Makers of single-wafer spin cleaners need a megasonic transducer head. It lifts fine particles off a 300 mm silicon wafer without touching it, by sending sound through a thin film of liquid. The head hangs from the tool's arm, stays still while the wafer turns beneath it, and lays down its own liquid. A clean takes one or two minutes, many times a day.

The liquid is pure water or dilute ammonia with peroxide, and no metal may touch it. Nitrogen keeps the inside dry. Technicians must be able to open the head for new seals or tuning without unsoldering any wires, and take the liquid passages apart for cleaning. About 120 heads are needed a year. This is a premium product: clean wafers and uptime matter more than price.

| Target | Value |
|---|---|
| Wafer | 300 x 0.775 mm, 1 to 100 rpm, clockwise from above |
| Cleaned area | axis to 2 mm from the edge |
| Sound dose | even within 20% at every radius |
| Generator | 925 kHz, 50 ohm, 125 W at most, 4 m away; BNC |
| Intensity, reflection | 2 W/cm²; 5% at most |
| Film-loss warning | two Pt1000 signals, 4-pole push-pull plug |
| Gap to wafer, set by arm | 0.5 to 3.5 mm |
| Chuck pins | 2 mm above the wafer, from radius 150 mm outward |
| Liquid | 0.5 to 3 L/min, 15 to 60 °C, 0.5 bar at most; 3/8 in flare |
| Nitrogen | 10 L/min, 0.05 bar at most inside; 1/4 in flare |
| Arm | three M6 screws reaching 10 to 14 mm past its face: one 15 mm from the wafer's axis on the head's centreline, two 136.5 mm along it and 31 mm to either side |
| Size | 185 x 125 mm in plan; 35 mm from working face to arm, 75 mm to the top of the hose nuts |
| Mass without hoses and cables | 1 kg at most |

The designer's answer:

**An even dose from 125 W**

1. *A wedge from axis to edge.* A disc over the whole wafer has 707 cm² and would need 1,400 W at 2 W/cm². A straight bar 150 mm long could be 42 mm wide on 125 W, but a point at 50 mm radius would then spend three times the share of a turn under it that the edge does. A sector gives every radius the same share. The power limit allows 31.8°. I take 26°: 707 x 26/360 = 51 cm², or 102 W. With cable loss I allow 110 W.

2. *Piezo ceramic in two segments.* The hard PZT is 2.35 mm thick and works near 925 kHz. A bare border 1 mm wide runs round the outside of the live electrode. The split lies under the middle of the contact board, so one board reaches both segments. It is turned 20° from square to the centreline: a straight one would take up to 40% of the dose from one ring, and this one takes at most 8% from any.

**A window that passes sound and resists ammonia**

3. *Sapphire, 6 mm.* Metal is ruled out. Half a wavelength along the crystal's c axis is 11,100 / (2 x 925,000) = 6.0 mm, and at that thickness little sound is reflected. Fused quartz would be 3.2 mm, too thin for the 3.5 mm that a clamping lip and hook need. At a full wave it would fit, but it conducts heat about 25 times worse. Indium 0.1 mm thick, with a mesh to hold its thickness, solders the ceramic on.

4. *A step over the chuck pins.* Beyond radius 149.5 mm the face rises 2.5 mm. At the 0.5 mm gap that leaves 3 mm over the wafer, against pins of 2 mm.

**Holding sapphire on a plastic cap that grows**

5. *A PEEK cap, 13 mm thick.* It resists the liquid and holds threads. From 15 to 60 °C it outgrows the sapphire by 41e-6 x 45 x 164.5 = 0.3 mm in length. Glue would carry that strain and stop the head from opening.

6. *Seven PEEK clips.* Each hooks under a 2 mm sapphire lip and over a 3 mm flange of the cap, with 0.3 mm of end play in the sapphire. The rim is a hard stop that squeezes the 1.5 mm gasket by 23%. About 405 mm of gasket at an estimated 1 N/mm, 40 N of purge pressure, 25 N of springs and the weight make some 470 N. The clip at the wide end serves the longest stretch and takes about 90 N. Its 1.8 mm web then sees about 14 MPa, against a yield near 100 MPa for PEEK at room temperature. The sharp corner at the toe and creep at 60 °C are still to be worked out.

**Power to a ringing ceramic**

7. *Springs instead of soldered wires.* Wires would load the ceramic and tie the two halves of the head together. Four springs press on the live electrode and two on the silvered sapphire. Each is 0.5 mm wire on a 4 mm mean diameter with four active coils, so about 2.1 N/mm. Pressed from 7 to 5.05 mm it gives 4.2 N. The ground buttons are taller by ceramic and solder, so all six springs are alike.

8. *Matching on the board.* The ceramic is estimated at 42 + j32 ohm. A 3.3 nF capacitor across it gives about 53 - j27, and 4.7 µH in series cancels the rest. Capacitors are selected on test. Neither capacitor nor coil is in the model yet; their place and heating on the board must be settled before release.

9. *Cables out through the purge conduit.* A PEEK clamp takes their pull. They leave 64 - 10 = 54 mm² of the conduit's 9 mm bore for nitrogen. Current is √(110/50) = 1.5 A, so the BNC plug is bought for 2.5 A. Two Pt1000 sensors sit on the sapphire near tip and rim, which run dry first.

**Liquid ahead of the sound**

10. *A separate bar on the upstream flank.* A channel inside the cap would run into three clip seats and their screw holes, which reach 11.8 mm in. The bar has three layers: an ETFE mounting plate, a PTFE body with the channel, and an ETFE nozzle plate. ETFE creeps far less than PTFE, so it carries the threads.

11. *Twenty-two jets of 1 mm, and one slanted to the centre.* Their 18 mm² passes 3 L/min at 2.8 m/s, a velocity head of 0.04 bar. The inlet's 5 mm bore adds 0.03 bar. Liquid enters at mid-length, so each half of the channel feeds about 9 mm² of jets through at least 20 mm² beside each post.

12. *Six screws into posts on the nozzle plate.* At 0.15 N m an M6 screw gives about 125 N, 750 N in all. Seal and pressure push back with about 400 N. PVDF screws relax, so the load left after hot service has to be measured and a retightening interval set.

**Hanging from the arm**

13. *Three bosses on the cap.* They give room for 12 mm of M6 thread above the cavity. The mounting plate rests on their tops alone, 0.2 mm off the cap, and the arm clamps 3 mm of ETFE there. Sockets with 0.3 mm of play all round let it grow.

**Making 120 a year**

- Cap, clips, cable clamp, both ETFE plates and the PTFE body: milled. Moulds wouldn't pay, and PTFE can't be injected. Inside corners are round to suit cutters.
- Sapphire: sawn, diamond-ground, lapped and polished, then silvered inside the gasket. Its notches are open, with rounded roots.
- Buttons: turned from fine silver. Springs: coiled stainless wire, silver-plated. Board: etched FR4.
- Bought: ceramic, indium preform, sensors, FFKM seals, PFA fittings and nuts, fluoropolymer and PEEK screws, conduit, cables, plugs.

**Putting it together**

1. Solder the ceramic to the sapphire; bond the sensors and fit their plug.
2. Solder buttons and cables to the board, wash it, and snap on springs and contact buttons.
3. Fit the conduit and purge fittings to the cap, thread the cables out, lay in the board and screw down the clamp.
4. Lay the gasket, latch the sensor plug, close the sapphire and fit the clips.
5. Draw the conduit over the cables, fit the plugs and test the match in water.
6. Tighten both nuts. Stack the manifold, screw it together and add the liquid fitting.
7. Put O-rings on the bosses, slide the manifold in from the side and press it down on them. Fit the liquid nut and leak-test.

**Check against the brief**

- Wafer and speed: the manifold is upstream for clockwise turning; film cover from 1 to 100 rpm to be tested.
- Cleaned area: the live electrode covers it, and the tuned sapphire reaches to 0.5 mm from the edge; cleaning right at the axis is to be tested.
- Even dose: the layout keeps within 20%, but how evenly the segments and sapphire vibrate isn't shown and has to be mapped. A straight 0.4 mm split would take over a fifth of the dose from a ring about 0.5 mm wide near radius 95.7 mm, and up to 40% at worst. Turned 20°, the split meets every ring at 7° or more and takes at most 0.4 / sin 7° = 3.3 mm of a 41 mm arc, or 8%. How far sound spreading fills that is to be tested.
- Generator and distance: met, 110 W at 925 kHz; the cables are cut 4.6 m long.
- Intensity: 2 W/cm² by calculation, to be tested. Reflection: under 1% calculated, to be tested.
- Film-loss warning: two sensors and the plug fitted; response to be tested.
- Gap: met for clearance; the clips end 2.5 mm and the nozzle plate 2.6 mm above the sapphire's face. The slanted jet is aimed 4.5 mm from the axis at a 3 mm gap but about 9 mm at 0.5 mm, and it brushes the sapphire's rounded lower edge on the way, so the nozzle plate's slanted hole must be re-aimed to clear that edge, and wetting of the centre is to be tested at every gap.
- Chuck pins: met, 1 mm clear at the smallest gap.
- Liquid: about 0.15 bar at 3 L/min, allowing double the velocity heads; met by calculation. Even jets at 0.5 L/min to be tested.
- Nitrogen: 10 L/min through 54 mm² beside the cables is only 3 m/s, so the conduit should hold back far less than 0.05 bar; to be tested.
- Arm: met, 7 to 11 mm of screw in the thread.
- Size: met, 164.5 x 112 mm; 29.2 mm to the arm and 67.7 mm to the highest nut.
- Mass: estimated at 0.71 kg with short lengths of hose and cable; to be weighed.
- No wetted metal: met; the liquid runs over sapphire, PEEK, ETFE, PTFE, PFA and FFKM only.
- Duty: the life of ceramic and solder joint over many cleans a day at up to 60 °C isn't shown; it needs a cycling test under power.
- Service: met; the head opens with no wire to unsolder, though retuning swaps soldered capacitors. The liquid fitting covers two manifold screws and must come out first.
- Cost: not costed.

Trade-offs I accept: retuning means opening the head. Neither plug passes the conduit, so both go on after threading. 
Still open: the ETFE under the arm's screws will relax and needs retightening. Either the bosses must rise through the plate, so that the arm clamps PEEK, or the buyer must agree to regular retightening; I have no answer yet.

design.py (build123d, millimetres) builds the pieces and their assembly, and ends with product, the parts list, where each made piece names the folder of its shop programs. Its other words: bodies: what moves as one, the first standing still; joins: how the copies of a body hold; flexible: thin and springy; order: each copy with the way it comes from, and how far; stands: false if it is held, hung or bolted down; mounted: what a wall, door or bench holds; prop: only held or worked on; part_of: the larger machine; yearly: how many are made in a year; spec: the ratings, loads, sizes and flows of such a product; harnesses: wires and cables with their ends, holds and runs, cut to length; tolerances: datums, sizes and fits that matter, by piece.

FILE: design.py
"""Single-wafer megasonic transducer: a sealed sapphire-faced wedge, with a liquid manifold along its upstream side."""
from math import cos, dist, radians, sin, tan

from build123d import *

# The arm with its three M6 screws, the ring chuck, the bowl and the generator belong to the host tool.

# Wafer, and the gap that the liquid fills
WAFER_D, WAFER_T, WAFER_NOTCH, WAFER_Y, GAP = 300, 0.775, 1, 1.5, 3

# Outline of housing and resonator, symmetric about y; HALF is half its width at y = 0
TIP_Y, HALF, SIDE_ANGLE, TIP_R = -4.5, 9, 15, 5
RIM_R, RIM_CORNER_R = 160, 10
EDGE_R, LEAD_IN = 1, 0.3
PLAY = 0.1

# Acoustic stack: the sapphire is half a wavelength thick at 925 kHz; the hard PZT works just under its antiresonance
RESONATOR_T, RESONATOR_EDGE_R = 6, 1.5
EDGE_BREAK, ROOT_R = 0.2, 0.5  # the sapphire's upper edge and its inside corners
STEP_R, STEP_H = 149.5, 2.5  # beyond the wafer the face steps up over the chuck's edge pins
FOIL_T, PIEZO_T = 0.1, 2.35  # 0.01 of PZT moves the match by 2 kHz; a mesh in the indium keeps its thickness as it melts
ELECTRODE_ANGLE, ELECTRODE_T, BARE = 26, 0.01, 1  # the live electrode, and the bare ceramic round it
PIEZO_SPLIT_Y, PIEZO_SPLIT_TURN, PIEZO_GAP = 97, 20, 0.4  # two segments; the slanted split takes at most 8% of any ring's dose
WATTS, LINE_OHMS = 110, 50  # 2 W/cm2 on 51 cm2 into water, and the cable's loss

# Housing
HOUSING_H = 13
LIP, SEAL_TIP_R = 1, 7  # the rim's land outside the gasket, and its radius at the tip
WALL, CAVITY_H, CAVITY_CORNER_R = 4, 3.6, 3.2  # WALL lies inside the clips' notches
PLENUM_W, PLENUM_Y, PLENUM_H = 28, (43, 131), 5.2  # seat of the cable clamp; it leaves the purge gas about 60 mm2
THROAT_D, CABLE_WAY_W, CABLE_WAY_H = 15, 8, 9  # room under the conduit port, and the cables' way to the board
BAY_Y, BAY_H = (79, 114), 10.5  # recess for the board
RELIEF_AT, RELIEF, RELIEF_H = (4.5, 93), (20, 14), 1  # room for the cables' solder joints
MOUNTS = [(0, 16.5), (-31, 138), (31, 138)]
BOSS_D, BOSS_H, MOUNT_THREAD, MOUNT_DRILLED = 12, 7.2, 12, 13.5  # M6, for 7 to 11.5 of screw at 0.5 N m
GRIP_RING_D, GRIP_GROOVE_D, GRIP_Z = 10, 10.2, 4.2  # O-rings on the bosses keep the plate on when it is off the arm
CONDUIT_AT, PURGE_AT = (0, 41), (0, 123)
PAD_D, PAD_H = 19, 2.5  # lifts the conduit fitting's stud, so that the cables can turn under it
M3_THREAD, M6_THREAD = (3, 0.5, 2.5), (6, 1, 5)  # diameter, pitch, tap drill
RP_8, RP_4 = (9.73, 0.907, 8.6), (13.16, 1.337, 11.5)  # ISO 7-1 ports Rp 1/8 and Rp 1/4, which seal on the thread
M3_HEAD, M6_HEAD = (5.6, 6.3, 3.4), (11, 12, 6.6)  # DIN 965 countersunk screws: head, countersink, clearance hole
CORD, GLAND_W, GLAND_H = 1.5, 2, 1.15  # every O-ring; face seals are squeezed 23%

# Seven clips lie flush in the flanks and the wide end. They hook under the sapphire's lip and let the PEEK grow along it
CLIP_MIDDLE, CLIP_PITCH = 75, 51  # along the flank
CLIP_L, CLIP_T, CLIP_WEB, CLIP_R, CLIP_LEAD = 25, 3.8, 1.8, 2.2, 0.4
TOE_H, RESONATOR_LIP, FLANGE_H, JAW_H = 1.5, 2, 3, 8  # from the clip's lower edge upward
NOTCH, END_PLAY = 2, 0.3  # the room for a clip's web, and at its ends
CLIP_SCREW_L, CLIP_THREAD, CLIP_DRILLED = 10, 7, 8

# Contacts, board, cable clamp and sensors
BOARD_T, BOARD_PLAY = 1, 0.3
LIVE_AT, GROUND_AT = [(-16, 84), (-16, 108), (16, 84), (16, 108)], [(-28, 108), (28, 108)]
BUTTON_D, BUTTON_T, SPIGOT_D, SPIGOT_H, SPIGOT_LEAD = 4.5, 1, 3.58, 1, 0.25
FOOT_D, COLLAR_T = 2, 0.5  # of a ground button
SPRING_D, SPRING_WIRE, SPRING_FREE = 4.5, 0.5, 7
SENSOR, SENSOR_ALONG, SENSOR_IN = (1.2, 4, 1), (14, 140), 7.2  # at the tip and the rim, which run dry first
CLAMP_W, CLAMP_Y, CLAMP_T, CLAMP_FLOOR, CLAMP_LAND = 22, (44, 69), 2.2, 0.8, 10
CLAMP_SCREWS, CLAMP_SCREW_L, CLAMP_THREAD, CLAMP_DRILLED = [(-6.5, 64), (6.5, 64)], 6, 5, 6

# Manifold, in its own axes: x along the housing's left side, y outward from that side
BODY_X, BODY_Y, BODY_R, BODY_INNER_R = (2.3, 144.8), (0.2, 19.2), 5, 1.5
NOZZLE_T, NOZZLE_INNER_Y = 3.6, 1.2
SCREW_X, SCREW_Y, SCREW_PITCH, SCREW_N = 12.3, 10.5, 24.5, 6
RECESS_W = 0.8
SCREW_L = 20
CHANNEL_X, CHANNEL_Y, CHANNEL_H, CHANNEL_R = (5.8, 141.3), (4.2, 16), 9.2, 3
TONGUE_H, TONGUE_PLAY = 1.8, 0.2
POST_D, POST_H, POST_THREAD, POST_DRILLED = 9, 15.3, 13.8, 15.4
POST_HOLE_D, POST_GLAND_D, POST_GLAND_H = 9.3, 11.3, 2.1  # radial seals squeezed 23%
INLET_D, INLET_RING_D, INLET_GLAND_D = 6, 9.5, 12.6
JET_D, JET_Y, JETS_PER_PITCH = 1, 5.8, 4
FEED_AT, FEED_D, FEED_Z = (7.4, 6.9), 1.5, -1.4  # a blind hole feeds one slanted jet
JET_BEARING, JET_DIP, JET_SPOT_D, JET_L = 27, 30, 2, 2.6  # which is aimed under the tip at the wafer's centre

# Mounting plate
PLATE_T, PLATE_FRONT_Y, PLATE_R, PLATE_INSET, PLATE_CORNER_R = 10, -1.6, 150.5, 2, 3
CONDUIT_CLEAR_R, PURGE_CLEAR_R = 14.5, 10
SOCKET_D, SOCKET_H = 12.6, 7  # the plate sits on the bosses' tops alone, with play round them for its growth
POST_SOCKET_D, POST_SOCKET_H = 9.4, 2.6

# PFA flare fittings for 1/4, 3/8 and 1/2 inch tube; their nuts have 1/2-20, 5/8-20 and 3/4-20 threads
PURGE = dict(tube=6.35, thread=12.7, port=RP_8, stud=6.5, pad=0, bore=4, flats=16, nut_d=19.5, nut_h=24)
LIQUID = dict(tube=9.52, thread=15.9, port=RP_8, stud=6.5, pad=0, bore=5, flats=20.5, nut_d=23, nut_h=26)
RETURN = dict(tube=12.7, thread=19.05, port=RP_4, stud=6.5, pad=PAD_H, bore=9, flats=22, nut_d=25, nut_h=27.5)
STAND_OFF, HEX_H, HEX_TURN, NUT_GAP, NUT_PITCH = 1.5, 7, 45, 4, 1.27  # a hexagon stands off, so that its taper thread can be taken up
RIB_N, RIB_W, RIB_H, RIB_START = 8, 3.5, 1, 2
NECK_H, NOSE_LAND, NUT_CROWN, TUBE_WALL, MOUTH_CHAMFER = 15, 0.5, 3, 1.2, 0.8

# The corrugated conduit is 1.8 m long and the two cables in it 4.6 m; all are drawn to the end of the first bend only
CONDUIT_ROOT_D, CONDUIT_BORE, CONDUIT_RIB_R, CONDUIT_PITCH, CONDUIT_N = 10, 9, 1.6, 4, 24
BEND_R, BEND_TOWARD = 150, 155
CABLE_D = 2.5
BNC, SENSOR_PLUG, PLUG_SPREAD, PLUG_OUT = (14.5, 28, 8), (9.5, 34, 6), 9, 25  # diameter, length, boot

# Both cables are soldered into the board, the coax on the left and the sensor lead on the right
GROOVE_X, SQUEEZE = 2, 0.2  # each has its own groove in the clamp
CABLE_BEND_R, CABLE_ASIDE, CABLE_BACK = 14.5, 1.4, 2.8  # their turn from the clamp up to the far side of the fitting's bore
COAX_PADS, COAX_STRIP_Y, COAX_TAIL = [(-GROOVE_X, 96), (-GROOVE_X, 90)], 83, 13  # core and braid, the jacket's end, and the length between
LEAD_PAD_Y, LEAD_PITCH, LEAD_STRIP_Y, LEAD_TAIL = 88, 2.5, 78, 15
CABLE_OUT = 195  # from the clamp to the plug, as far as drawn
RF_AMPS, SENSOR_AMPS = round((WATTS / LINE_OHMS) ** 0.5, 1), 0.001

# The sensors' leads go with the sapphire, and plug into the board
SOCKET_AT = (8, 94.5)  # JST GH, its mouth toward the wide end
SENSOR_NETS = {"TIP_A": "red", "TIP_B": "white", "RIM_A": "blue", "RIM_B": "yellow"}  # pins 1 to 4 of socket, pads and push-pull plug
WIRE_D = 0.7  # AWG30 in etched PTFE
# Dabs of epoxy hold them straight on the border, clear of the rim; the last two stand either side of the ground button
TACKS = {"tip": [(-0.3, 24), (-0.7, 44), (-1.1, 64), (-1.5, 84)], "rim": [(-0.2, 128), (-0.2, 116), (-0.2, 104)]}
FORK, FORK_TURN, FORK_L = (-1.5, 94, 4.5), 75, 11.3  # where the two pairs rise and join, the way they go on, and their length from the last dabs
LOOP_AT, LOOP_R, LOOP_H, LOOP_L = (2, 107.5), (6, 4.5), (4.8, 7.6), 60  # a rising turn that pays out while the sapphire is held 45 off

# Levels and places that follow
FACE_Z = WAFER_T + GAP
RIM_Z = FACE_Z + RESONATOR_T
TOP_Z = RIM_Z + HOUSING_H
SEAT_Z = TOP_Z + BOSS_H - SOCKET_H
BODY_Z = SEAT_Z - HOUSING_H
PLATE_Z = SEAT_Z + PLATE_T
PIEZO_Z = RIM_Z + FOIL_T + PIEZO_T
BOARD_Z = RIM_Z + BAY_H - BOARD_T
CABLE_Z = RIM_Z + PLENUM_H
CLAMP_Z = CABLE_Z - CLAMP_T
LAND_Y = (CLAMP_Y[1] - CLAMP_LAND, CLAMP_Y[1])
GROOVES, GROOVE_H = [((x, LAND_Y[0] - CLIP_R), (x, LAND_Y[1] + CLIP_R)) for x in (-GROOVE_X, GROOVE_X)], (CABLE_D - SQUEEZE) / 2
LEAD_PADS = [(SOCKET_AT[0] + (i - 1.5) * LEAD_PITCH, LEAD_PAD_Y) for i in range(4)]
SPRING_L = BOARD_Z - PIEZO_Z - 2 * BUTTON_T
GROUND_T = BUTTON_T + FOIL_T + PIEZO_T
NUT_Z = STAND_OFF + HEX_H + NUT_GAP
SIDE = Location((-HALF, 0, 0), 90 + SIDE_ANGLE)
SCREWS = [(SCREW_X + i * SCREW_PITCH, SCREW_Y) for i in range(SCREW_N)]
INLET = (SCREW_X + (SCREW_N - 1) * SCREW_PITCH / 2, SCREW_Y)
JETS = [(SCREW_X + (i - 0.5) * SCREW_PITCH / JETS_PER_PITCH, JET_Y) for i in range((SCREW_N - 1) * JETS_PER_PITCH + 2)]
CENTRE_JET = Pos(*FEED_AT, FEED_Z) * Rot(Z=-JET_BEARING) * Rot(X=90 + JET_DIP) * Pos(Z=JET_L)
# The sides that take clips, each with x along it, y up from the rim and z outward, and the clips' places on it
CLIP_SIDES = [*((Pos(way * HALF, 0) * Rot(Z=-way * SIDE_ANGLE) * Pos(Y=CLIP_MIDDLE) * Rot(Z=way * 90) * Rot(X=90), (-CLIP_PITCH, 0, CLIP_PITCH)) for way in (-1, 1)),
              (Pos(Y=RIM_R) * Rot(Z=180) * Rot(X=90), (0,))]
CLIPS = [side * Pos(x, 0) for side, places in CLIP_SIDES for x in places]
CLIP_SCREW_Y = FLANGE_H + JAW_H / 2
BORDER = Pos(HALF, 0, RIM_Z) * Rot(Z=-SIDE_ANGLE) * Pos(X=-SENSOR_IN)  # the strip of sapphire beside the piezo, along its y
BEND_ANGLE = CONDUIT_N * CONDUIT_PITCH / radians(BEND_R)
BEND_CENTRE = Rot(Z=BEND_TOWARD) * Pos(BEND_R, 0, NUT_Z + RETURN["nut_h"])
UP = (Align.CENTER, Align.CENTER, Align.MIN)
DOWN = (Align.CENTER, Align.CENTER, Align.MAX)
FLIP = Rot(Y=180)


def beside(x, y):
    """A point of the manifold, in the housing's axes."""
    return tuple((SIDE * Pos(x, y)).position)[:2]


def taper(y0, y1, half, angle):
    """The corners of a symmetric trapezium."""
    w0, w1 = (half + y * tan(radians(angle)) for y in (y0, y1))
    return [(-w0, y0), (w0, y0), (w1, y1), (-w1, y1)]


def sector(tip_y, half, angle, radius, tip_r, corner_r):
    with BuildSketch() as s:
        Polygon(*taper(tip_y, radius + 1, half, angle), align=None)
        Circle(radius, mode=Mode.INTERSECT)
        fillet(s.vertices().sort_by(Axis.Y)[-2:], corner_r)
        fillet(s.vertices().sort_by(Axis.Y)[:2], tip_r)
    return s.sketch


def head_outline():
    return sector(TIP_Y, HALF, SIDE_ANGLE, RIM_R, TIP_R, RIM_CORNER_R)


def flank(inset):
    """Half the width at y = 0, so far inside the clips' notches."""
    return HALF - (NOTCH + inset) / cos(radians(SIDE_ANGLE))


def rim_outline(inset):
    return sector(TIP_Y + inset, flank(inset), SIDE_ANGLE, RIM_R - NOTCH - inset, SEAL_TIP_R - inset, RIM_CORNER_R - NOTCH - inset)


def electrode_outline():
    """A true sector about the wafer's axis, so that every radius spends the same share of a turn under it."""
    with BuildSketch() as s:
        with Locations((0, WAFER_Y)):
            Circle(WAFER_D / 2)
            edge = Vector(0, WAFER_D).rotate(Axis.Z, ELECTRODE_ANGLE / 2)
            Polygon((0, 0), (-edge.X, edge.Y), edge, align=None, mode=Mode.INTERSECT)
    return s.sketch


def piezo_outline():
    return offset(electrode_outline(), BARE)


def bay_outline(inset=0):
    with BuildSketch() as s:
        Polygon(*taper(BAY_Y[0] + inset, BAY_Y[1] - inset, flank(WALL + inset), SIDE_ANGLE), align=None)
        fillet(s.vertices(), CAVITY_CORNER_R - inset)
    return s.sketch


def strip(width, y0, y1, r):
    """A rounded rectangle, symmetric about y."""
    with BuildSketch() as s:
        with Locations((0, (y0 + y1) / 2)):
            RectangleRounded(width, y1 - y0, r)
    return s.sketch


def plenum_outline():
    return strip(PLENUM_W, *PLENUM_Y, CAVITY_CORNER_R)


def cable_way_outlines():
    """Before and behind the land on which the clamp grips."""
    return [strip(CABLE_WAY_W, *ends, CLIP_R) for ends in ((CONDUIT_AT[1], LAND_Y[0]), (LAND_Y[1], BAY_Y[0] + CABLE_WAY_W))]


def relief_outline():
    return Pos(RELIEF_AT) * strip(RELIEF[0], -RELIEF[1] / 2, RELIEF[1] / 2, CAVITY_CORNER_R)


def clip_outline(grow=0):
    return strip(CLIP_L + 2 * grow, -RESONATOR_LIP - TOE_H, FLANGE_H + JAW_H + grow, CLIP_R)


def jaw_outline(grow=0):
    return strip(CLIP_L + 2 * grow, FLANGE_H, FLANGE_H + JAW_H + grow, CLIP_R)


def toe_outline():
    with BuildSketch() as s:
        add(clip_outline())
        split(bisect_by=Plane.XZ.offset(RESONATOR_LIP))
    return s.sketch


def clamp_outline():
    return strip(CLAMP_W, *CLAMP_Y, CLIP_R)


def bar_outline(inner_y):
    with BuildSketch() as s:
        with Locations((BODY_X[0], inner_y)):
            Rectangle(BODY_X[1] - BODY_X[0], BODY_Y[1] - inner_y, align=Align.MIN)
        fillet(s.vertices().group_by(Axis.Y)[-1], BODY_R)
        fillet(s.vertices().group_by(Axis.Y)[0], BODY_INNER_R)
    return s.sketch


def channel_outline(grow=0):
    with BuildSketch() as s:
        with Locations((sum(CHANNEL_X) / 2, sum(CHANNEL_Y) / 2)):
            RectangleRounded(CHANNEL_X[1] - CHANNEL_X[0] + 2 * grow, CHANNEL_Y[1] - CHANNEL_Y[0] + 2 * grow, CHANNEL_R + grow)
    return s.sketch


def plate_outline():
    """A long arm over the manifold, a short one over the tip and a curved one over the wide end."""
    inner_r = PURGE_AT[1] + PURGE_CLEAR_R
    slope = tan(radians(SIDE_ANGLE))
    left, right = HALF + BODY_Y[1] / cos(radians(SIDE_ANGLE)), HALF - PLATE_INSET
    with BuildSketch() as round_fittings:
        with Locations(CONDUIT_AT):
            Circle(CONDUIT_CLEAR_R)
        with Locations(PURGE_AT):
            Circle(PURGE_CLEAR_R)
        lean = (CONDUIT_CLEAR_R - PURGE_CLEAR_R) / (PURGE_AT[1] - CONDUIT_AT[1])
        touch = Vector(-(1 - lean**2) ** 0.5, lean)
        Polygon(CONDUIT_AT, PURGE_AT, Vector(PURGE_AT) + touch * PURGE_CLEAR_R, Vector(CONDUIT_AT) + touch * CONDUIT_CLEAR_R, align=None)
    with BuildSketch() as open_side:
        mouth = Vector(CONDUIT_AT) + Vector(0, -CONDUIT_CLEAR_R).rotate(Axis.Z, -SIDE_ANGLE)
        Polygon(CONDUIT_AT, mouth, mouth + Vector(PLATE_R, -PLATE_R * slope), (PLATE_R, PLATE_R), (0, PLATE_R), align=None)
        Circle(inner_r, mode=Mode.INTERSECT)
    with BuildSketch() as s:
        y0, y1 = PLATE_FRONT_Y, PLATE_R + 1
        Polygon((-left - y0 * slope, y0), (right + y0 * slope, y0), (right + y1 * slope, y1), (-left - y1 * slope, y1), align=None)
        Circle(PLATE_R, mode=Mode.INTERSECT)
        add([round_fittings.sketch, open_side.sketch], mode=Mode.SUBTRACT)
        fillet(s.vertices().sort_by(Axis.X)[0], PLATE_CORNER_R)
        fillet(s.vertices().group_by(Axis.Y)[0].sort_by(Axis.X)[0], BODY_R)
        fillet([v for v in s.vertices() if abs(v.X - right - v.Y * slope) < 0.01], PLATE_CORNER_R)
    return s.sketch


def tapped(size, thread, drilled):
    """Blind threads at the places in use."""
    Hole(size[0] / 2, thread)
    Hole(size[2] / 2, drilled)


def countersunk(head):
    CounterSinkHole(head[2] / 2, head[1] / 2, counter_sink_angle=90)


def cable_grooves(z):
    """A round seat for each cable, across the land."""
    with Locations([(x, sum(LAND_Y) / 2, z) for x in (-GROOVE_X, GROOVE_X)]):
        Cylinder(CABLE_D / 2, CLAMP_LAND + 2 * CLIP_R, rotation=(90, 0, 0), mode=Mode.SUBTRACT)


def make_housing():
    """A one-piece cap, whose rim is the gasket's stop. It opens for tuning and service when the clips are off"""
    with BuildPart() as p:
        extrude(head_outline(), HOUSING_H)
        fillet(p.edges().group_by(Axis.Z)[-1], EDGE_R)
        with Locations([(x, y, HOUSING_H) for x, y in MOUNTS]):
            Cylinder(BOSS_D / 2, BOSS_H, align=UP)
        chamfer(p.edges().group_by(Axis.Z)[-1], LEAD_IN)
        with Locations([(x, y, HOUSING_H + GRIP_Z) for x, y in MOUNTS]):
            Cylinder(BOSS_D / 2, GLAND_W, mode=Mode.SUBTRACT)
            Cylinder(GRIP_GROOVE_D / 2, GLAND_W)
        with Locations((*CONDUIT_AT, HOUSING_H)):
            Cylinder(PAD_D / 2, PAD_H, align=UP)
        for outline, depth in ((rim_outline(WALL), CAVITY_H), (plenum_outline(), PLENUM_H), *((way, CABLE_WAY_H) for way in cable_way_outlines()), (bay_outline(), BAY_H),
                               (relief_outline(), BAY_H + RELIEF_H), (rim_outline(LIP) - rim_outline(LIP + GLAND_W), GLAND_H)):
            extrude(outline, depth, mode=Mode.SUBTRACT)
        with Locations(CONDUIT_AT):
            Cylinder(THROAT_D / 2, CABLE_WAY_H, align=UP, mode=Mode.SUBTRACT)
        cable_grooves(PLENUM_H - SQUEEZE / 2)
        for outline, depth in ((clip_outline(PLAY), NOTCH), (jaw_outline(PLAY), CLIP_T)):
            extrude([(at * outline).face() for at in CLIPS], -depth, mode=Mode.SUBTRACT)
        with Locations([at * Pos(0, CLIP_SCREW_Y, -CLIP_T) for at in CLIPS]):
            tapped(M3_THREAD, CLIP_THREAD, CLIP_DRILLED)
        with Locations([Pos(x, y, PLENUM_H) * FLIP for x, y in CLAMP_SCREWS]):
            tapped(M3_THREAD, CLAMP_THREAD, CLAMP_DRILLED)
        with Locations([(x, y, HOUSING_H + BOSS_H) for x, y in MOUNTS]):
            tapped(M6_THREAD, MOUNT_THREAD, MOUNT_DRILLED)
        for at, port in ((CONDUIT_AT, RP_4), (PURGE_AT, RP_8)):
            with Locations(at):
                Hole(port[0] / 2)
    return p.part


def make_resonator():
    """Its top is silvered inside the gasket; the strip beside the piezo takes the ground buttons"""
    with BuildPart() as notch:
        with Locations((0, -RESONATOR_LIP, 0)):
            Box(CLIP_L + 2 * END_PLAY, RESONATOR_T, 2 * (CLIP_T + END_PLAY), align=(Align.CENTER, Align.MAX, Align.CENTER))
        fillet(notch.edges(), ROOT_R)
    with BuildPart() as web:
        Box(CLIP_L + 2 * END_PLAY, 2 * RESONATOR_T, 2 * NOTCH)
        fillet(web.edges().filter_by(Axis.Y), ROOT_R)
    with BuildPart() as p:
        extrude(head_outline(), RESONATOR_T)
        fillet(p.edges().group_by(Axis.Z)[0], RESONATOR_EDGE_R)
        with Locations([Pos(Z=RESONATOR_T) * at for at in CLIPS]):
            add([web.part, notch.part], mode=Mode.SUBTRACT)
        chamfer(p.edges().group_by(Axis.Z)[-1], EDGE_BREAK)
        with BuildSketch(Plane.YZ):
            with Locations((WAFER_Y + STEP_R, -STEP_H)):
                RectangleRounded(RIM_R - STEP_R, 2 * STEP_H, ROOT_R, align=Align.MIN)
        revolve(axis=Axis((0, WAFER_Y, 0), (0, 0, 1)), mode=Mode.SUBTRACT)
    return p.part


def make_clip():
    """Its jaw sits in the housing. As the screw draws it in, the toe's lead-in lifts the sapphire onto the gasket"""
    with BuildPart() as p:
        extrude(clip_outline(), -CLIP_WEB)
        extrude(jaw_outline(), -CLIP_T)
        extrude(toe_outline(), -CLIP_T)
        chamfer(p.edges().group_by(Axis.Z)[0], CLIP_LEAD)
        with Locations((0, CLIP_SCREW_Y)):
            countersunk(M3_HEAD)
    return p.part


def make_piezo(way):
    """The segment on one side of the split. Its underside is silvered all over, its top on the electrode only"""
    with BuildPart() as p:
        extrude(piezo_outline(), PIEZO_T - ELECTRODE_T)
        extrude(electrode_outline(), PIEZO_T)
        across = Vector(0, way).rotate(Axis.Z, PIEZO_SPLIT_TURN)
        split(bisect_by=Plane(Vector(0, PIEZO_SPLIT_Y) + across * (PIEZO_GAP / 2), z_dir=across))
    return p.part


def make_inner_piezo():
    return make_piezo(-1)


def make_outer_piezo():
    return make_piezo(1)


def make_bond_foil():
    with BuildPart() as p:
        extrude(piezo_outline(), FOIL_T)
    return p.part


def make_contact_board():
    """It lies face down in its recess, and the six springs press it against the roof"""
    with BuildPart() as p:
        extrude(bay_outline(BOARD_PLAY), BOARD_T)
    return p.part


def make_cable_clamp():
    """Its trough keeps both cables off the piezo, and the grooves behind it squeeze them against those of the housing, so that no pull reaches the solder"""
    with BuildPart() as p:
        extrude(clamp_outline(), CLAMP_T)
        extrude(Pos(Z=CLAMP_FLOOR) * cable_way_outlines()[0], CLAMP_T, mode=Mode.SUBTRACT)
        cable_grooves(CLAMP_T + SQUEEZE / 2)
        with Locations([Pos(at) * FLIP for at in CLAMP_SCREWS]):
            countersunk(M3_HEAD)
    return p.part


def make_button(thickness, foot_d):
    """The spigot grips the end coil of a spring."""
    with BuildPart() as p:
        Cylinder(foot_d / 2, thickness, align=UP)
        with Locations((0, 0, thickness)):
            Cylinder(BUTTON_D / 2, COLLAR_T, align=DOWN)
            Cylinder(SPIGOT_D / 2, SPIGOT_H, align=UP)
        chamfer(p.edges().group_by(Axis.Z)[-1], SPIGOT_LEAD)
    return p.part


def make_contact_button():
    return make_button(BUTTON_T, BUTTON_D)


def make_ground_button():
    """Its slim foot stands 1.3 from the piezo and 2.3 from the live electrode, and leaves the rim sensor's leads 2.6 along the wall"""
    return make_button(GROUND_T, FOOT_D)


def make_contact_spring():
    with BuildPart() as p:
        Cylinder(SPRING_D / 2, SPRING_L, align=UP)
        Hole(SPRING_D / 2 - SPRING_WIRE)
    return p.part


def make_sensor():
    with BuildPart() as p:
        Box(*SENSOR, align=UP)
    return p.part


def make_mounting_plate():
    with BuildPart() as p:
        extrude(plate_outline(), PLATE_T)
        fillet(p.edges().group_by(Axis.Z)[-1], EDGE_R)
        with Locations([(x, y, PLATE_T) for x, y in MOUNTS]):
            CounterSinkHole(M6_HEAD[2] / 2, M6_HEAD[2] / 2 + LEAD_IN, counter_sink_angle=90)
        with Locations([Pos(at) * FLIP for at in MOUNTS]):
            CounterSinkHole(SOCKET_D / 2, SOCKET_D / 2 + LEAD_IN, SOCKET_H, 90)
        with Locations([beside(*at) for at in SCREWS]):
            Cylinder(POST_SOCKET_D / 2, POST_SOCKET_H, align=UP, mode=Mode.SUBTRACT)
        with Locations([(*beside(*at), PLATE_T) for at in SCREWS]):
            countersunk(M6_HEAD)
        with Locations(Pos(beside(*INLET)) * FLIP):
            CounterBoreHole(RP_8[0] / 2, INLET_GLAND_D / 2, GLAND_H)
    return p.part


def make_manifold_body():
    with BuildPart() as p:
        extrude(bar_outline(BODY_Y[0]), HOUSING_H)
        extrude(channel_outline(), CHANNEL_H, mode=Mode.SUBTRACT)
        extrude(channel_outline(GLAND_W), GLAND_H, mode=Mode.SUBTRACT)
        with Locations([(*at, HOUSING_H) for at in SCREWS]):
            Hole(POST_HOLE_D / 2)
            CounterSinkHole(POST_GLAND_D / 2, POST_GLAND_D / 2 + LEAD_IN, POST_GLAND_H, 90)
        with Locations((*INLET, HOUSING_H)):
            Hole(INLET_D / 2)
    return p.part


def make_nozzle_plate():
    """Its posts rise through the channel and take the six screws, which so clamp all three layers"""
    with BuildPart() as p:
        extrude(bar_outline(NOZZLE_INNER_Y), NOZZLE_T, dir=(0, 0, -1))
        fillet(p.edges().group_by(Axis.Z)[0], EDGE_R)
        extrude(channel_outline(-TONGUE_PLAY), TONGUE_H)
        with Locations(SCREWS):
            Cylinder(POST_D / 2, POST_H, align=UP)
        chamfer(p.edges().group_by(Axis.Z)[-1], LEAD_IN)
        with Locations([(x, y, POST_H) for x, y in SCREWS]):
            tapped(M6_THREAD, POST_THREAD, POST_DRILLED)
        with Locations(JETS):
            Hole(JET_D / 2)
        with Locations((*FEED_AT, TONGUE_H)):
            Hole(FEED_D / 2, TONGUE_H - FEED_Z + JET_D / 2)
        with Locations(CENTRE_JET):
            Cylinder(JET_D / 2, JET_L, align=DOWN, mode=Mode.SUBTRACT)
            Cylinder(JET_SPOT_D / 2, 2 * JET_L, align=UP, mode=Mode.SUBTRACT)
    return p.part


def make_laid_ring(outline):
    """An O-ring as it lies along its groove."""
    path = outline.wire()
    with BuildPart() as p:
        with BuildSketch(Plane(path @ 0, z_dir=path % 0)):
            Circle(CORD / 2)
        sweep(path=path)
    return p.part


def make_o_ring(bore):
    with BuildPart() as p:
        Torus((bore + CORD) / 2, CORD / 2)
    return p.part


def make_screw(size, head, length):
    """DIN 965 countersunk screw with a cross recess; the origin is the top of its head."""
    r, head_r, sink_r = size[0] / 2, head[0] / 2, head[1] / 2
    with BuildPart() as p:
        with BuildSketch(Plane.XZ):
            Polygon((0, 0), (0, -length), (r, -length), (r, r - sink_r), (head_r, head_r - sink_r), (head_r, 0), align=None)
        revolve(axis=Axis.Z)
        with BuildSketch(Plane.XZ, Plane.YZ):
            Polygon((-r, 0), (-RECESS_W, r - head_r), (RECESS_W, r - head_r), (r, 0), align=None)
        extrude(amount=RECESS_W / 2, both=True, mode=Mode.SUBTRACT)
    return p.part


def flare(size):
    """Where the flared tube lies on a fitting's nose: the levels and outside radii of its cone."""
    top = NUT_Z + size["nut_h"] - NUT_CROWN
    return top - TUBE_WALL, top, size["tube"] / 2 + TUBE_WALL, size["tube"] / 2


def make_fitting(size):
    """Male taper thread to flare; the origin lies in the face that its port, or the port's pad, stands on."""
    z0, z1, r0, r1 = flare(size)
    bore, end_z, neck_z = size["bore"] / 2, size["pad"] - size["stud"], STAND_OFF + HEX_H
    with BuildPart() as p:
        with BuildSketch(Plane.XZ):
            port, thread = size["port"][0] / 2, size["thread"] / 2
            Polygon((bore, end_z), (port, end_z), (port, neck_z), (thread, neck_z), (thread, neck_z + NECK_H), (r0 - TUBE_WALL, neck_z + NECK_H),
                    (r0 - TUBE_WALL, z0), (r1 - TUBE_WALL + NOSE_LAND, z1 - NOSE_LAND), (bore, z1 - NOSE_LAND), align=None)
        revolve(axis=Axis.Z)
        with BuildSketch(Plane.XY.offset(STAND_OFF + size["pad"])):
            RegularPolygon(size["flats"] / 2, 6, major_radius=False, rotation=HEX_TURN)
            Circle(port, mode=Mode.SUBTRACT)
        extrude(amount=HEX_H - size["pad"])
    return p.part


def make_conduit_fitting():
    """Its chamfered mouth stays clear of the cables' bend"""
    with BuildPart() as p:
        add(make_fitting(RETURN))
        chamfer(p.edges().group_by(Axis.Z)[0].sort_by(SortBy.RADIUS)[0], MOUTH_CHAMFER)
    return p.part


def make_nut(size):
    """A ribbed flare nut, in its fitting's axes."""
    z0, z1, r0, r1 = flare(size)
    top, r, thread = NUT_Z + size["nut_h"], size["nut_d"] / 2, size["thread"] / 2
    with BuildPart() as p:
        with BuildSketch(Plane.XY.offset(NUT_Z)):
            Circle(r - RIB_H)
        extrude(amount=size["nut_h"])
        with BuildSketch(Plane.XZ):
            Polygon((r - 2 * RIB_H, NUT_Z + RIB_START), (r, NUT_Z + RIB_START), (r, top - RIB_H / 2), (r - RIB_H / 2, top), (r - 2 * RIB_H, top), align=None)
        rib = extrude(amount=RIB_W / 2, both=True, mode=Mode.PRIVATE)
        with PolarLocations(0, RIB_N):
            add(rib)
        with BuildSketch(Plane.XZ):
            Polygon((0, NUT_Z), (thread, NUT_Z), (thread, z0), (r0, z0), (r1 + PLAY, z1 - PLAY), (r1 + PLAY, top), (0, top), align=None)
        revolve(axis=Axis.Z, mode=Mode.SUBTRACT)
    return p.part


def on_bend(angle):
    """A place on the conduit's centre line, in its fitting's axes."""
    return BEND_CENTRE * Rot(Y=angle) * Pos(-BEND_R, 0, 0)


def make_conduit():
    """A flared cuff, then ribs, which are drawn solid"""
    z0, z1, r0, r1 = flare(RETURN)
    foot, top = STAND_OFF + HEX_H + NECK_H, NUT_Z + RETURN["nut_h"]
    with BuildPart() as p:
        with BuildSketch(Plane.XZ):
            Polygon((r0 - TUBE_WALL, foot), (r0, foot), (r0, z0), (r1, z1), (r1, top), (CONDUIT_BORE / 2, top), (r1 - TUBE_WALL, z1), (r0 - TUBE_WALL, z0), align=None)
        revolve(axis=Axis.Z)
        with BuildSketch(Plane(on_bend(0))):
            Circle(CONDUIT_ROOT_D / 2)
            Circle(CONDUIT_BORE / 2, mode=Mode.SUBTRACT)
        sweep(path=Edge.make_three_point_arc(*(on_bend(BEND_ANGLE * k).position for k in (0, 0.5, 1))))
        with BuildSketch(Plane.XZ):
            with Locations((r1 - CONDUIT_RIB_R, 0)):
                Circle(CONDUIT_RIB_R)
                Rectangle(CONDUIT_PITCH, CONDUIT_PITCH, align=(Align.MIN, Align.CENTER), mode=Mode.INTERSECT)
        rib = revolve(axis=Axis.Z, mode=Mode.PRIVATE)
        with Locations([on_bend(BEND_ANGLE * (i + 0.5) / CONDUIT_N) for i in range(CONDUIT_N)]):
            add(rib)
    return p.part


def make_plug(d, length, boot):
    with BuildPart() as p:
        Cylinder(boot / 2, length / 2, align=UP)
        with Locations((0, 0, length / 2)):
            Cylinder(d / 2, length / 2, align=UP)
        with Locations((0, 0, length)):
            Hole(d / 3, length / 4)
    return p.part


def make_wafer():
    with BuildPart() as p:
        with BuildSketch():
            Circle(WAFER_D / 2)
            with Locations((0, WAFER_D / 2)):
                RegularPolygon(WAFER_NOTCH, 4, mode=Mode.SUBTRACT)
        extrude(amount=WAFER_T)
    return p.part

CONDUIT_PORT, PURGE_PORT, LIQUID_PORT = Pos(*CONDUIT_AT, TOP_Z), Pos(*PURGE_AT, TOP_Z), Pos(*beside(*INLET), PLATE_Z)
BNC_AT, SENSOR_PLUG_AT = (CONDUIT_PORT * on_bend(BEND_ANGLE) * Pos(x, 0, PLUG_OUT) for x in (PLUG_SPREAD, -PLUG_SPREAD))

if __name__ == "__main__":
    button, ground_button, spring, sensor = make_contact_button(), make_ground_button(), make_contact_spring(), make_sensor()
    screw, post_ring, grip_ring = make_screw(M6_THREAD, M6_HEAD, SCREW_L), make_o_ring(POST_D), make_o_ring(GRIP_RING_D)
    clip, clip_screw, clamp_screw = make_clip(), make_screw(M3_THREAD, M3_HEAD, CLIP_SCREW_L), make_screw(M3_THREAD, M3_HEAD, CLAMP_SCREW_L)
    assembly = Compound(children=[
        Pos(Z=RIM_Z) * make_housing(),  # Housing-1
        Pos(Z=FACE_Z) * make_resonator(),  # Resonator-1
        Pos(Z=RIM_Z + GLAND_H / 2) * make_laid_ring(rim_outline(LIP + GLAND_W / 2)),  # Resonator gasket-1
        *[Pos(Z=RIM_Z) * at * clip for at in CLIPS],  # Resonator clip
        *[Pos(Z=RIM_Z) * at * Pos(Y=CLIP_SCREW_Y) * clip_screw for at in CLIPS],  # Clip screw
        Pos(Z=RIM_Z) * make_bond_foil(),  # Bond foil-1
        Pos(Z=RIM_Z + FOIL_T) * make_inner_piezo(),  # Inner piezo-1
        Pos(Z=RIM_Z + FOIL_T) * make_outer_piezo(),  # Outer piezo-1
        *[BORDER * Pos(Y=y) * sensor for y in SENSOR_ALONG],  # Temperature sensor
        Pos(Z=BOARD_Z + BOARD_T) * FLIP * make_contact_board(),  # Contact board-1
        Pos(Z=CLAMP_Z) * make_cable_clamp(),  # Cable clamp-1
        *[Pos(*at, CLAMP_Z) * FLIP * clamp_screw for at in CLAMP_SCREWS],  # Clamp screw
        *[Pos(*at, BOARD_Z) * FLIP * button for at in LIVE_AT + GROUND_AT],  # Base button
        *[Pos(*at, PIEZO_Z + BUTTON_T) * spring for at in LIVE_AT + GROUND_AT],  # Contact spring
        *[Pos(*at, PIEZO_Z) * button for at in LIVE_AT],  # Live button
        *[Pos(*at, RIM_Z) * ground_button for at in GROUND_AT],  # Ground button
        *[Pos(*at, TOP_Z + GRIP_Z) * grip_ring for at in MOUNTS],  # Boss O-ring
        Pos(Z=SEAT_Z) * make_mounting_plate(),  # Mounting plate-1
        SIDE * Pos(Z=BODY_Z) * make_manifold_body(),  # Manifold body-1
        SIDE * Pos(Z=BODY_Z) * make_nozzle_plate(),  # Nozzle plate-1
        SIDE * Pos(Z=BODY_Z + GLAND_H / 2) * make_laid_ring(channel_outline(GLAND_W / 2)),  # Manifold seal-1
        *[SIDE * Pos(*at, SEAT_Z - POST_GLAND_H / 2) * post_ring for at in SCREWS],  # Post O-ring
        SIDE * Pos(*INLET, SEAT_Z + GLAND_H / 2) * make_o_ring(INLET_RING_D),  # Inlet O-ring-1
        *[SIDE * Pos(*at, PLATE_Z) * screw for at in SCREWS],  # Manifold screw
        LIQUID_PORT * make_fitting(LIQUID),  # Liquid fitting-1
        LIQUID_PORT * make_nut(LIQUID),  # Liquid nut-1
        PURGE_PORT * make_fitting(PURGE),  # Purge fitting-1
        PURGE_PORT * make_nut(PURGE),  # Purge nut-1
        CONDUIT_PORT * make_conduit_fitting(),  # Conduit fitting-1
        CONDUIT_PORT * make_nut(RETURN),  # Conduit nut-1
        CONDUIT_PORT * make_conduit(),  # Conduit-1
        BNC_AT * make_plug(*BNC),  # BNC plug-1
        SENSOR_PLUG_AT * make_plug(*SENSOR_PLUG),  # Sensor plug-1
        Pos(Y=WAFER_Y) * make_wafer(),  # Wafer-1
    ])


def thread(male, size, z0, z1, at=(0, 0)):
    return {"male": male, "d": size[0], "pitch": size[1], "from": [*at, z0], "to": [*at, z1]}


def flare_pair(name, size, label):
    """The entries of a bought fitting and its nut."""
    pfa, nut_thread, neck_z = {"material": "PFA", "finish": "#e4e4e6 plastic"}, (size["thread"], NUT_PITCH), STAND_OFF + HEX_H
    return {f"{name} fitting": {"bought": f"PFA flare fitting, {label}", **pfa,
                                "threads": [thread(True, size["port"], STAND_OFF + size["pad"], size["pad"] - size["stud"]), thread(True, nut_thread, neck_z, neck_z + NECK_H)]},
            f"{name} nut": {"bought": f"PFA flare nut for {size['tube']} tube", **pfa, "threads": [thread(False, nut_thread, NUT_Z, flare(size)[0])]}}


def screw_entry(material, finish, size, head, length):
    return {"bought": f"{material} countersunk screw DIN 965 M{size[0]} x {length}, cross recess", "material": material, "finish": finish,
            "threads": [thread(True, size, (size[0] - head[1]) / 2, -length)]}


def piezo_entry(segment):
    return {"bought": f"piezo plate, hard PZT, poled and silvered, {segment} of a pair split at {PIEZO_SPLIT_TURN} degrees and matched within 1 kHz for 925 kHz", "material": "ceramic PZT", "finish": "silver"}


def copies(name, n):
    return [f"{name}-{i + 1}" for i in range(n)]


def along(place):
    return {"at": list(place.position), "along": list(Plane(place).y_dir)}


def plug_end(copy, kind, place):
    """A plug for the host's generator, which hangs on its cable. It doesn't pass the conduit, so it goes on after threading."""
    return {"on": copy, "drawn": copy, "by": kind, "at": list(place.position), "out": list(-Plane(place).z_dir), "fitted_in_place": True, "after": copy}


def cable_harness(name, kind, way, pads, strip_y, tail, plug, cores):
    """A cable from its holes in the board, through the clamp, up the fitting and along the conduit. cores: net, size, colour, amps."""
    grip_y = sum(LAND_Y) / 2
    turn = [[way * (CABLE_ASIDE + (GROOVE_X - CABLE_ASIDE) * cos(a)), CONDUIT_AT[1] - CABLE_BACK + CABLE_BEND_R * (1 - sin(a)), CABLE_Z + CABLE_BEND_R * (1 - cos(a))]
            for a in map(radians, range(0, 91, 15))]
    conduit = [list((CONDUIT_PORT * on_bend(BEND_ANGLE * k / 8) * Pos(-way * CABLE_ASIDE, 0)).position) for k in range(9)]
    return {"name": name, "after": "Base button-1",
            "ends": {"board": {"board": "Contact board-1", "ref": pads}, "strip": {"by": "strip", **along(Pos(way * GROOVE_X, strip_y, CABLE_Z))}, "plug": plug},
            "holds": {"clamp": {"by": "Cable clamp-1", **along(Pos(way * GROOVE_X, grip_y, CABLE_Z)), "after": "Clamp screw-1"}},
            "runs": [["board", tail, "strip", strip_y - grip_y, "clamp"], {"via": ["clamp", CABLE_OUT, *turn, *conduit, "plug"], "in": "Conduit-1"}],
            "wires": [[net, f"board.{pin}", f"strip.{pin}", f"{size} PTFE {colour}", amps] for pin, (net, size, colour, amps) in enumerate(cores, 1)],
            "cables": [{"kind": kind, "d": CABLE_D, "from": "plug", "to": "strip",
                        "cores": [[net, str(pin), str(pin), colour, amps] for pin, (net, _, colour, amps) in enumerate(cores, 1)]}]}


def sensor_harness():
    """Two twisted pairs, tacked along the sapphire's border outside the ground button, and a service loop to their common plug."""
    ends = {"board": {"board": "Contact board-1", "ref": "J3", "by": "JST GH 4", "after": "@stack"}}
    holds, runs = {"fork": along(BORDER * Pos(FORK) * Rot(Z=FORK_TURN))}, []
    for (name, tacks), copy, y, way in zip(TACKS.items(), copies("Temperature sensor", 2), SENSOR_ALONG, (1, -1)):
        y += way * SENSOR[1] / 2
        ends[name] = {"on": copy, "by": "lead", "at": list((BORDER * Pos(0, y, WIRE_D)).position), "out": list(Plane(BORDER).y_dir * way),
                      "row": list(Plane(BORDER).x_dir), "pitch": WIRE_D}
        via = [name]
        for i, (last, tack) in enumerate(zip([(0, y), *tacks], tacks), 1):
            holds[f"{name}{i}"] = {"by": "glue", "on": "Resonator-1", **along(BORDER * Pos(*tack, WIRE_D))}
            via += [dist(last, tack), f"{name}{i}"]
        runs.append({"via": [*via, FORK_L, "fork"], "cover": "twisted"})
    loop = [[LOOP_AT[0] - LOOP_R[0] * sin(radians(a)), LOOP_AT[1] - LOOP_R[1] * cos(radians(a)), RIM_Z + LOOP_H[0] + (LOOP_H[1] - LOOP_H[0]) * a / 270] for a in range(0, 271, 30)]
    past_plug = [SOCKET_AT[0] + LOOP_R[1], *loop[0][1:]]
    pins = [f"{name}.{pin}" for name in TACKS for pin in (1, 2)]
    return {"name": "Sensor pigtail", "after": "Temperature sensor-1", "ends": ends, "holds": holds,
            "runs": [*runs, {"via": ["fork", LOOP_L, past_plug, *loop, "board"], "cover": "twisted", "dressed": True}],
            "wires": [[net, pin, f"board.{i}", f"AWG30 PTFE {colour}", SENSOR_AMPS] for i, (pin, (net, colour)) in enumerate(zip(pins, SENSOR_NETS.items()), 1)]}


PIEZOS, TIPS = ["Inner piezo-1", "Outer piezo-1"], copies("Live button", len(LIVE_AT)) + copies("Ground button", len(GROUND_AT))
BASES, SPRINGS = copies("Base button", len(TIPS)), copies("Contact spring", len(TIPS))
CLIP_COPIES, CLIP_SCREWS, GRIP_RINGS = copies("Resonator clip", len(CLIPS)), copies("Clip screw", len(CLIPS)), copies("Boss O-ring", len(MOUNTS))
FFKM, PEEK = {"material": "rubber FFKM", "finish": "black rubber"}, {"material": "PEEK", "finish": "#cdb183 plastic"}
ETFE, SILVER = {"material": "ETFE", "finish": "white plastic"}, {"material": "fine silver", "finish": "silver"}
ABOVE, BELOW = {"from": [0, 0, 1], "travel": 40}, {"from": [0, 0, -1], "travel": 40}
BEND = Plane(CONDUIT_PORT * BEND_CENTRE)
ROUND_THE_BEND = {"turn": {"at": list(BEND.origin), "axis": list(BEND.y_dir), "angle": BEND_ANGLE + 15}, **ABOVE}

product = {
    "name": "Single-wafer megasonic transducer",
    "yearly": 120,
    "part_of": "single-wafer spin cleaner",
    "stands": False,
    "mounted": ["Housing-1", "Wafer-1"],
    "pieces": {
        "Housing": {"folder": "housing", **PEEK,
                    "threads": [thread(False, RP_4, HOUSING_H + PAD_H, CABLE_WAY_H, CONDUIT_AT), thread(False, RP_8, HOUSING_H, PLENUM_H, PURGE_AT),
                                *(thread(False, M6_THREAD, HOUSING_H + BOSS_H, HOUSING_H + BOSS_H - MOUNT_THREAD, at) for at in MOUNTS)]},
        "Resonator clip": {"folder": "resonator_clip", **PEEK},
        "Cable clamp": {"folder": "cable_clamp", **PEEK},
        "Resonator": {"folder": "resonator", "material": "crystal sapphire", "finish": "#8f8f92 plastic"},
        "Contact board": {"folder": "contact_board", "material": "FR4", "finish": "green plastic"},
        "Base button": {"folder": "contact_button", **SILVER},
        "Live button": {"folder": "contact_button", **SILVER},
        "Ground button": {"folder": "ground_button", **SILVER},
        "Contact spring": {"folder": "contact_spring", "material": "stainless steel 304", "finish": "silver"},
        # The two layers that carry threads and clamping loads are ETFE, which grows like the PTFE between them and creeps far less
        "Mounting plate": {"folder": "mounting_plate", **ETFE, "threads": [thread(False, RP_8, PLATE_T, GLAND_H, beside(*INLET))]},
        "Manifold body": {"folder": "manifold_body", "material": "PTFE", "finish": "white plastic"},
        "Nozzle plate": {"folder": "nozzle_plate", **ETFE},
        "Inner piezo": piezo_entry("inner"),
        "Outer piezo": piezo_entry("outer"),
        "Bond foil": {"bought": "indium solder preform 0.1 thick, with a copper stand-off mesh", "material": "indium", "finish": "silver", "grams": 4},
        "Temperature sensor": {"bought": "Pt1000 thin-film temperature sensor 1.2 x 4, twisted AWG30 leads in etched PTFE", "material": "ceramic Al2O3", "finish": "white plastic"},
        "Resonator gasket": {"bought": "FFKM O-ring 127 x 1.5, 65 Shore A", **FFKM},
        "Manifold seal": {"bought": "FFKM O-ring 92 x 1.5, 65 Shore A", **FFKM},
        "Post O-ring": {"bought": f"ORING {POST_D}x{CORD}", **FFKM},
        "Inlet O-ring": {"bought": f"ORING {INLET_RING_D}x{CORD}", **FFKM},
        "Boss O-ring": {"bought": f"ORING {GRIP_RING_D}x{CORD}", **FFKM},
        "Manifold screw": screw_entry("PVDF", "white plastic", M6_THREAD, M6_HEAD, SCREW_L),
        "Clip screw": screw_entry(*PEEK.values(), M3_THREAD, M3_HEAD, CLIP_SCREW_L),
        "Clamp screw": screw_entry(*PEEK.values(), M3_THREAD, M3_HEAD, CLAMP_SCREW_L),
        **flare_pair("Liquid", LIQUID, "3/8 tube to R 1/8"),
        **flare_pair("Purge", PURGE, "1/4 tube to R 1/8"),
        **flare_pair("Conduit", RETURN, "1/2 tube to R 1/4, short stud with a chamfered bore"),
        "Conduit": {"bought": "corrugated FEP tube 1/2, flared cuff", "material": "FEP", "finish": "clear", "flexible": True},
        "BNC plug": {"bought": "BNC plug 50 ohm, crimp for RG-316, with boot", "material": "brass C360", "finish": "nickel"},
        "Sensor plug": {"bought": "push-pull plug, 4 poles, solder cups, collet and boot for a screened 2.5 cable", "material": "brass C360", "finish": "chrome"},
        "Wafer": {"bought": "silicon wafer 300", "material": "crystal silicon", "finish": "#3a2d38 paint", "grams": 128, "prop": True},
    },
    "bodies": {"head": ["Housing-1"]},
    "joins": [
        ["Bond foil-1", "Resonator-1", "solder"], *([piezo, "Bond foil-1", "solder"] for piezo in PIEZOS),
        *([ring, "Mounting plate-1", "press"] for ring in GRIP_RINGS),  # in use the arm's three screws clamp the plate on the bosses
        *([s, "Resonator-1", "glue"] for s in copies("Temperature sensor", 2)),
        *([b, "Contact board-1", "solder"] for b in BASES),
        *([b, s, "press"] for b, s in zip(BASES + TIPS, SPRINGS * 2)),  # the end coil springs over the spigot; in use the spring's force holds it
    ],
    "harnesses": [
        # The BNC plug is bought with a PTFE insulator and a rating of 316 W into 50 ohms, which is 2.5 A
        cable_harness("RF cable", "RG-316 coax", -1, "J1", COAX_STRIP_Y, COAX_TAIL, {**plug_end("BNC plug-1", "BNC", BNC_AT), "amps": 2.5},
                      [("RF", "AWG26", "white", RF_AMPS), ("GND", "AWG22", "black", RF_AMPS)]),
        # The screen ends on the plug's shell, and is cut back under shrink tube in the head, so that it carries no RF return
        cable_harness("Sensor lead", "4xAWG30 screened FEP cable", 1, "J2", LEAD_STRIP_Y, LEAD_TAIL, plug_end("Sensor plug-1", "push-pull 4", SENSOR_PLUG_AT),
                      [(net, "AWG30", colour, SENSOR_AMPS) for net, colour in SENSOR_NETS.items()]),
        sensor_harness(),
    ],
    "spec": {
        "wafer": WAFER_D, "watts": WATTS, "rpm": 100, "range_c": [15, 60], "celsius": [15, 60], "bar": 0.5,
        "meets": ["DI water", "NH4OH", "H2O2"],
        # The manifold's screw heads, the nuts, the conduit and the other two fittings see splash and rinse only
        "wetted": ["Resonator-1", "Housing-1", "Resonator gasket-1", "Mounting plate-1", "Manifold body-1", "Nozzle plate-1", "Manifold seal-1",
                   *copies("Post O-ring", SCREW_N), "Inlet O-ring-1", "Liquid fitting-1", *CLIP_COPIES, *CLIP_SCREWS],
        "mates": [["Housing-1", "M6", [*at, TOP_Z + BOSS_H], [0, 0, 1]] for at in MOUNTS] +
                 [["Wafer-1", "wafer 300"], ["Liquid fitting-1", "flare 3/8"], ["Purge fitting-1", "flare 1/4"], ["BNC plug-1", "BNC"]],
        "loads": [{"in": "Manifold body-1", "bar": 0.5}, {"in": "Housing-1", "bar": 0.05}],
        "flows": [{"of": "water", "bar": 0.5, "bore": JET_D, "in": [*beside(*INLET), PLATE_Z + NUT_Z + NECK_H], "out": [*beside(*JETS[0]), BODY_Z - NOZZLE_T + 0.5]},
                  {"of": "nitrogen", "bar": 0.05, "bore": PURGE["bore"], "in": [*PURGE_AT, TOP_Z + NUT_Z + NECK_H], "out": [*CONDUIT_AT, TOP_Z + NUT_Z + NECK_H]}],
    },
    "tolerances": {
        "Housing": {"general": "ISO 2768-mK", "datums": [[0, TIP_Y + LIP / 2, 0]],
                    "features": [{"at": [0, TIP_Y + LIP + GLAND_W / 2, GLAND_H], "place": 0.03},
                                 *({"at": list((at * Pos(0, FLANGE_H, -(NOTCH + CLIP_T) / 2)).position), "place": 0.03} for at in CLIPS)]},
        "Resonator": {"datums": [[0, PIEZO_SPLIT_Y, RESONATOR_T]],
                      "features": [{"at": [0, PIEZO_SPLIT_Y, 0], "place": 0.01},
                                   *({"at": list((Pos(Z=RESONATOR_T) * at * Pos(0, -RESONATOR_LIP, -(NOTCH + CLIP_T) / 2)).position), "place": 0.02} for at in CLIPS)]},
        "Resonator clip": {"general": "ISO 2768-mK", "datums": [[0, FLANGE_H, -(NOTCH + CLIP_T) / 2]], "features": [{"at": [0, -RESONATOR_LIP, -(NOTCH + CLIP_T) / 2], "place": 0.03}]},
        "Nozzle plate": {"general": "ISO 2768-fH", "datums": [[INLET[0], CHANNEL_Y[0] - GLAND_W / 2, 0]],
                         "features": [{"at": [x + POST_D / 2, y, HOUSING_H - 1], "size": [-0.04, 0.04], "position": 0.1} for x, y in SCREWS]},
        "Manifold body": {"general": "ISO 2768-fH", "datums": [[INLET[0], BODY_Y[1] - 0.5, 0]],
                          "features": [{"at": [INLET[0], CHANNEL_Y[0] - GLAND_W / 2, GLAND_H], "place": 0.04},
                                       *({"at": [x + POST_GLAND_D / 2, y, HOUSING_H - 1], "size": [-0.04, 0.04], "position": 0.1} for x, y in SCREWS)]},
        "Mounting plate": {"general": "ISO 2768-fH", "datums": [[*beside(SCREW_X + SCREW_PITCH / 2, SCREW_Y), 0]],
                           "features": [{"at": [*beside(INLET[0], SCREW_Y + (INLET_RING_D + CORD) / 2), GLAND_H], "place": 0.04},
                                        *({"at": [x + SOCKET_D / 2, y, GRIP_Z], "size": [-0.05, 0.05], "position": 0.1} for x, y in MOUNTS)]},
    },
    "order": [
        # The sensors' leads are tacked down and crimped into their plug while the stack lies open
        {"group": "stack", "steps": [{"put": ["Resonator-1"]}, {"put": ["Bond foil-1"], **ABOVE}, {"put": PIEZOS, **ABOVE},
                                     {"put": copies("Temperature sensor", 2), **ABOVE}]},
        # Both cables are soldered from the board's back after the base buttons, and the flux is washed off before the springs go on
        {"group": "contacts", "steps": [{"put": ["Contact board-1"]}, {"put": BASES, **BELOW}, {"put": SPRINGS, **BELOW}, {"put": TIPS, **BELOW}]},
        # The screws take 0.15 N m; the liquid fitting covers the middle two, so it goes in last and comes out first
        {"group": "manifold", "steps": [{"put": ["Nozzle plate-1"]}, {"put": ["Manifold seal-1"], **ABOVE}, {"put": ["Manifold body-1"], **ABOVE},
                                        {"put": [*copies("Post O-ring", SCREW_N), "Inlet O-ring-1"], **ABOVE}, {"put": ["Mounting plate-1"], **ABOVE},
                                        {"put": copies("Manifold screw", SCREW_N), **ABOVE}, {"put": ["Liquid fitting-1"], **ABOVE}]},
        # The cap lies on its back while it is filled. The cables' bare far ends go out through their fitting, and the board follows them in
        {"put": ["Housing-1"]},
        {"put": ["Conduit fitting-1", "Purge fitting-1"], **ABOVE},
        {"put": ["@contacts"], **BELOW},
        {"put": ["Cable clamp-1"], **BELOW},
        {"put": copies("Clamp screw", 2), **BELOW},
        {"put": ["Resonator gasket-1"], **BELOW},
        {"put": ["@stack"], **BELOW},  # held 45 off until the sensors' plug has latched; its loop is led in between the springs
        # The clips centre the sapphire; their screws take 0.15 N m
        *({"put": [copy], "from": list(Plane(at).z_dir), "travel": 15} for at, *pair in zip(CLIPS, CLIP_COPIES, CLIP_SCREWS) for copy in pair),
        {"group": "conduit", "steps": [{"put": ["Conduit-1"]}, {"put": ["Conduit nut-1"], **ROUND_THE_BEND}]},  # the cuff is flared once the nut is on
        {"put": ["@conduit"], **ABOVE},  # drawn over both cables
        # With its plugs on, the head is tried in water, and opened again if its capacitors need changing
        {"put": ["BNC plug-1", "Sensor plug-1"], **ABOVE},
        {"put": ["Purge nut-1"], **ABOVE},
        {"put": GRIP_RINGS, **ABOVE},
        # The manifold goes on from the side, after the two nuts, so that a spanner can hold their fittings
        {"put": ["@manifold"], "path": [[0, 0, BOSS_H + 1], list(Vector(-100, 0).rotate(Axis.Z, 1 - SIDE_ANGLE))]},
        {"put": ["Liquid nut-1"], **ABOVE},
        {"put": ["Wafer-1"], "from": [0, -1, 0], "travel": 320},  # in use the arm lowers the head over the wafer
    ],
}
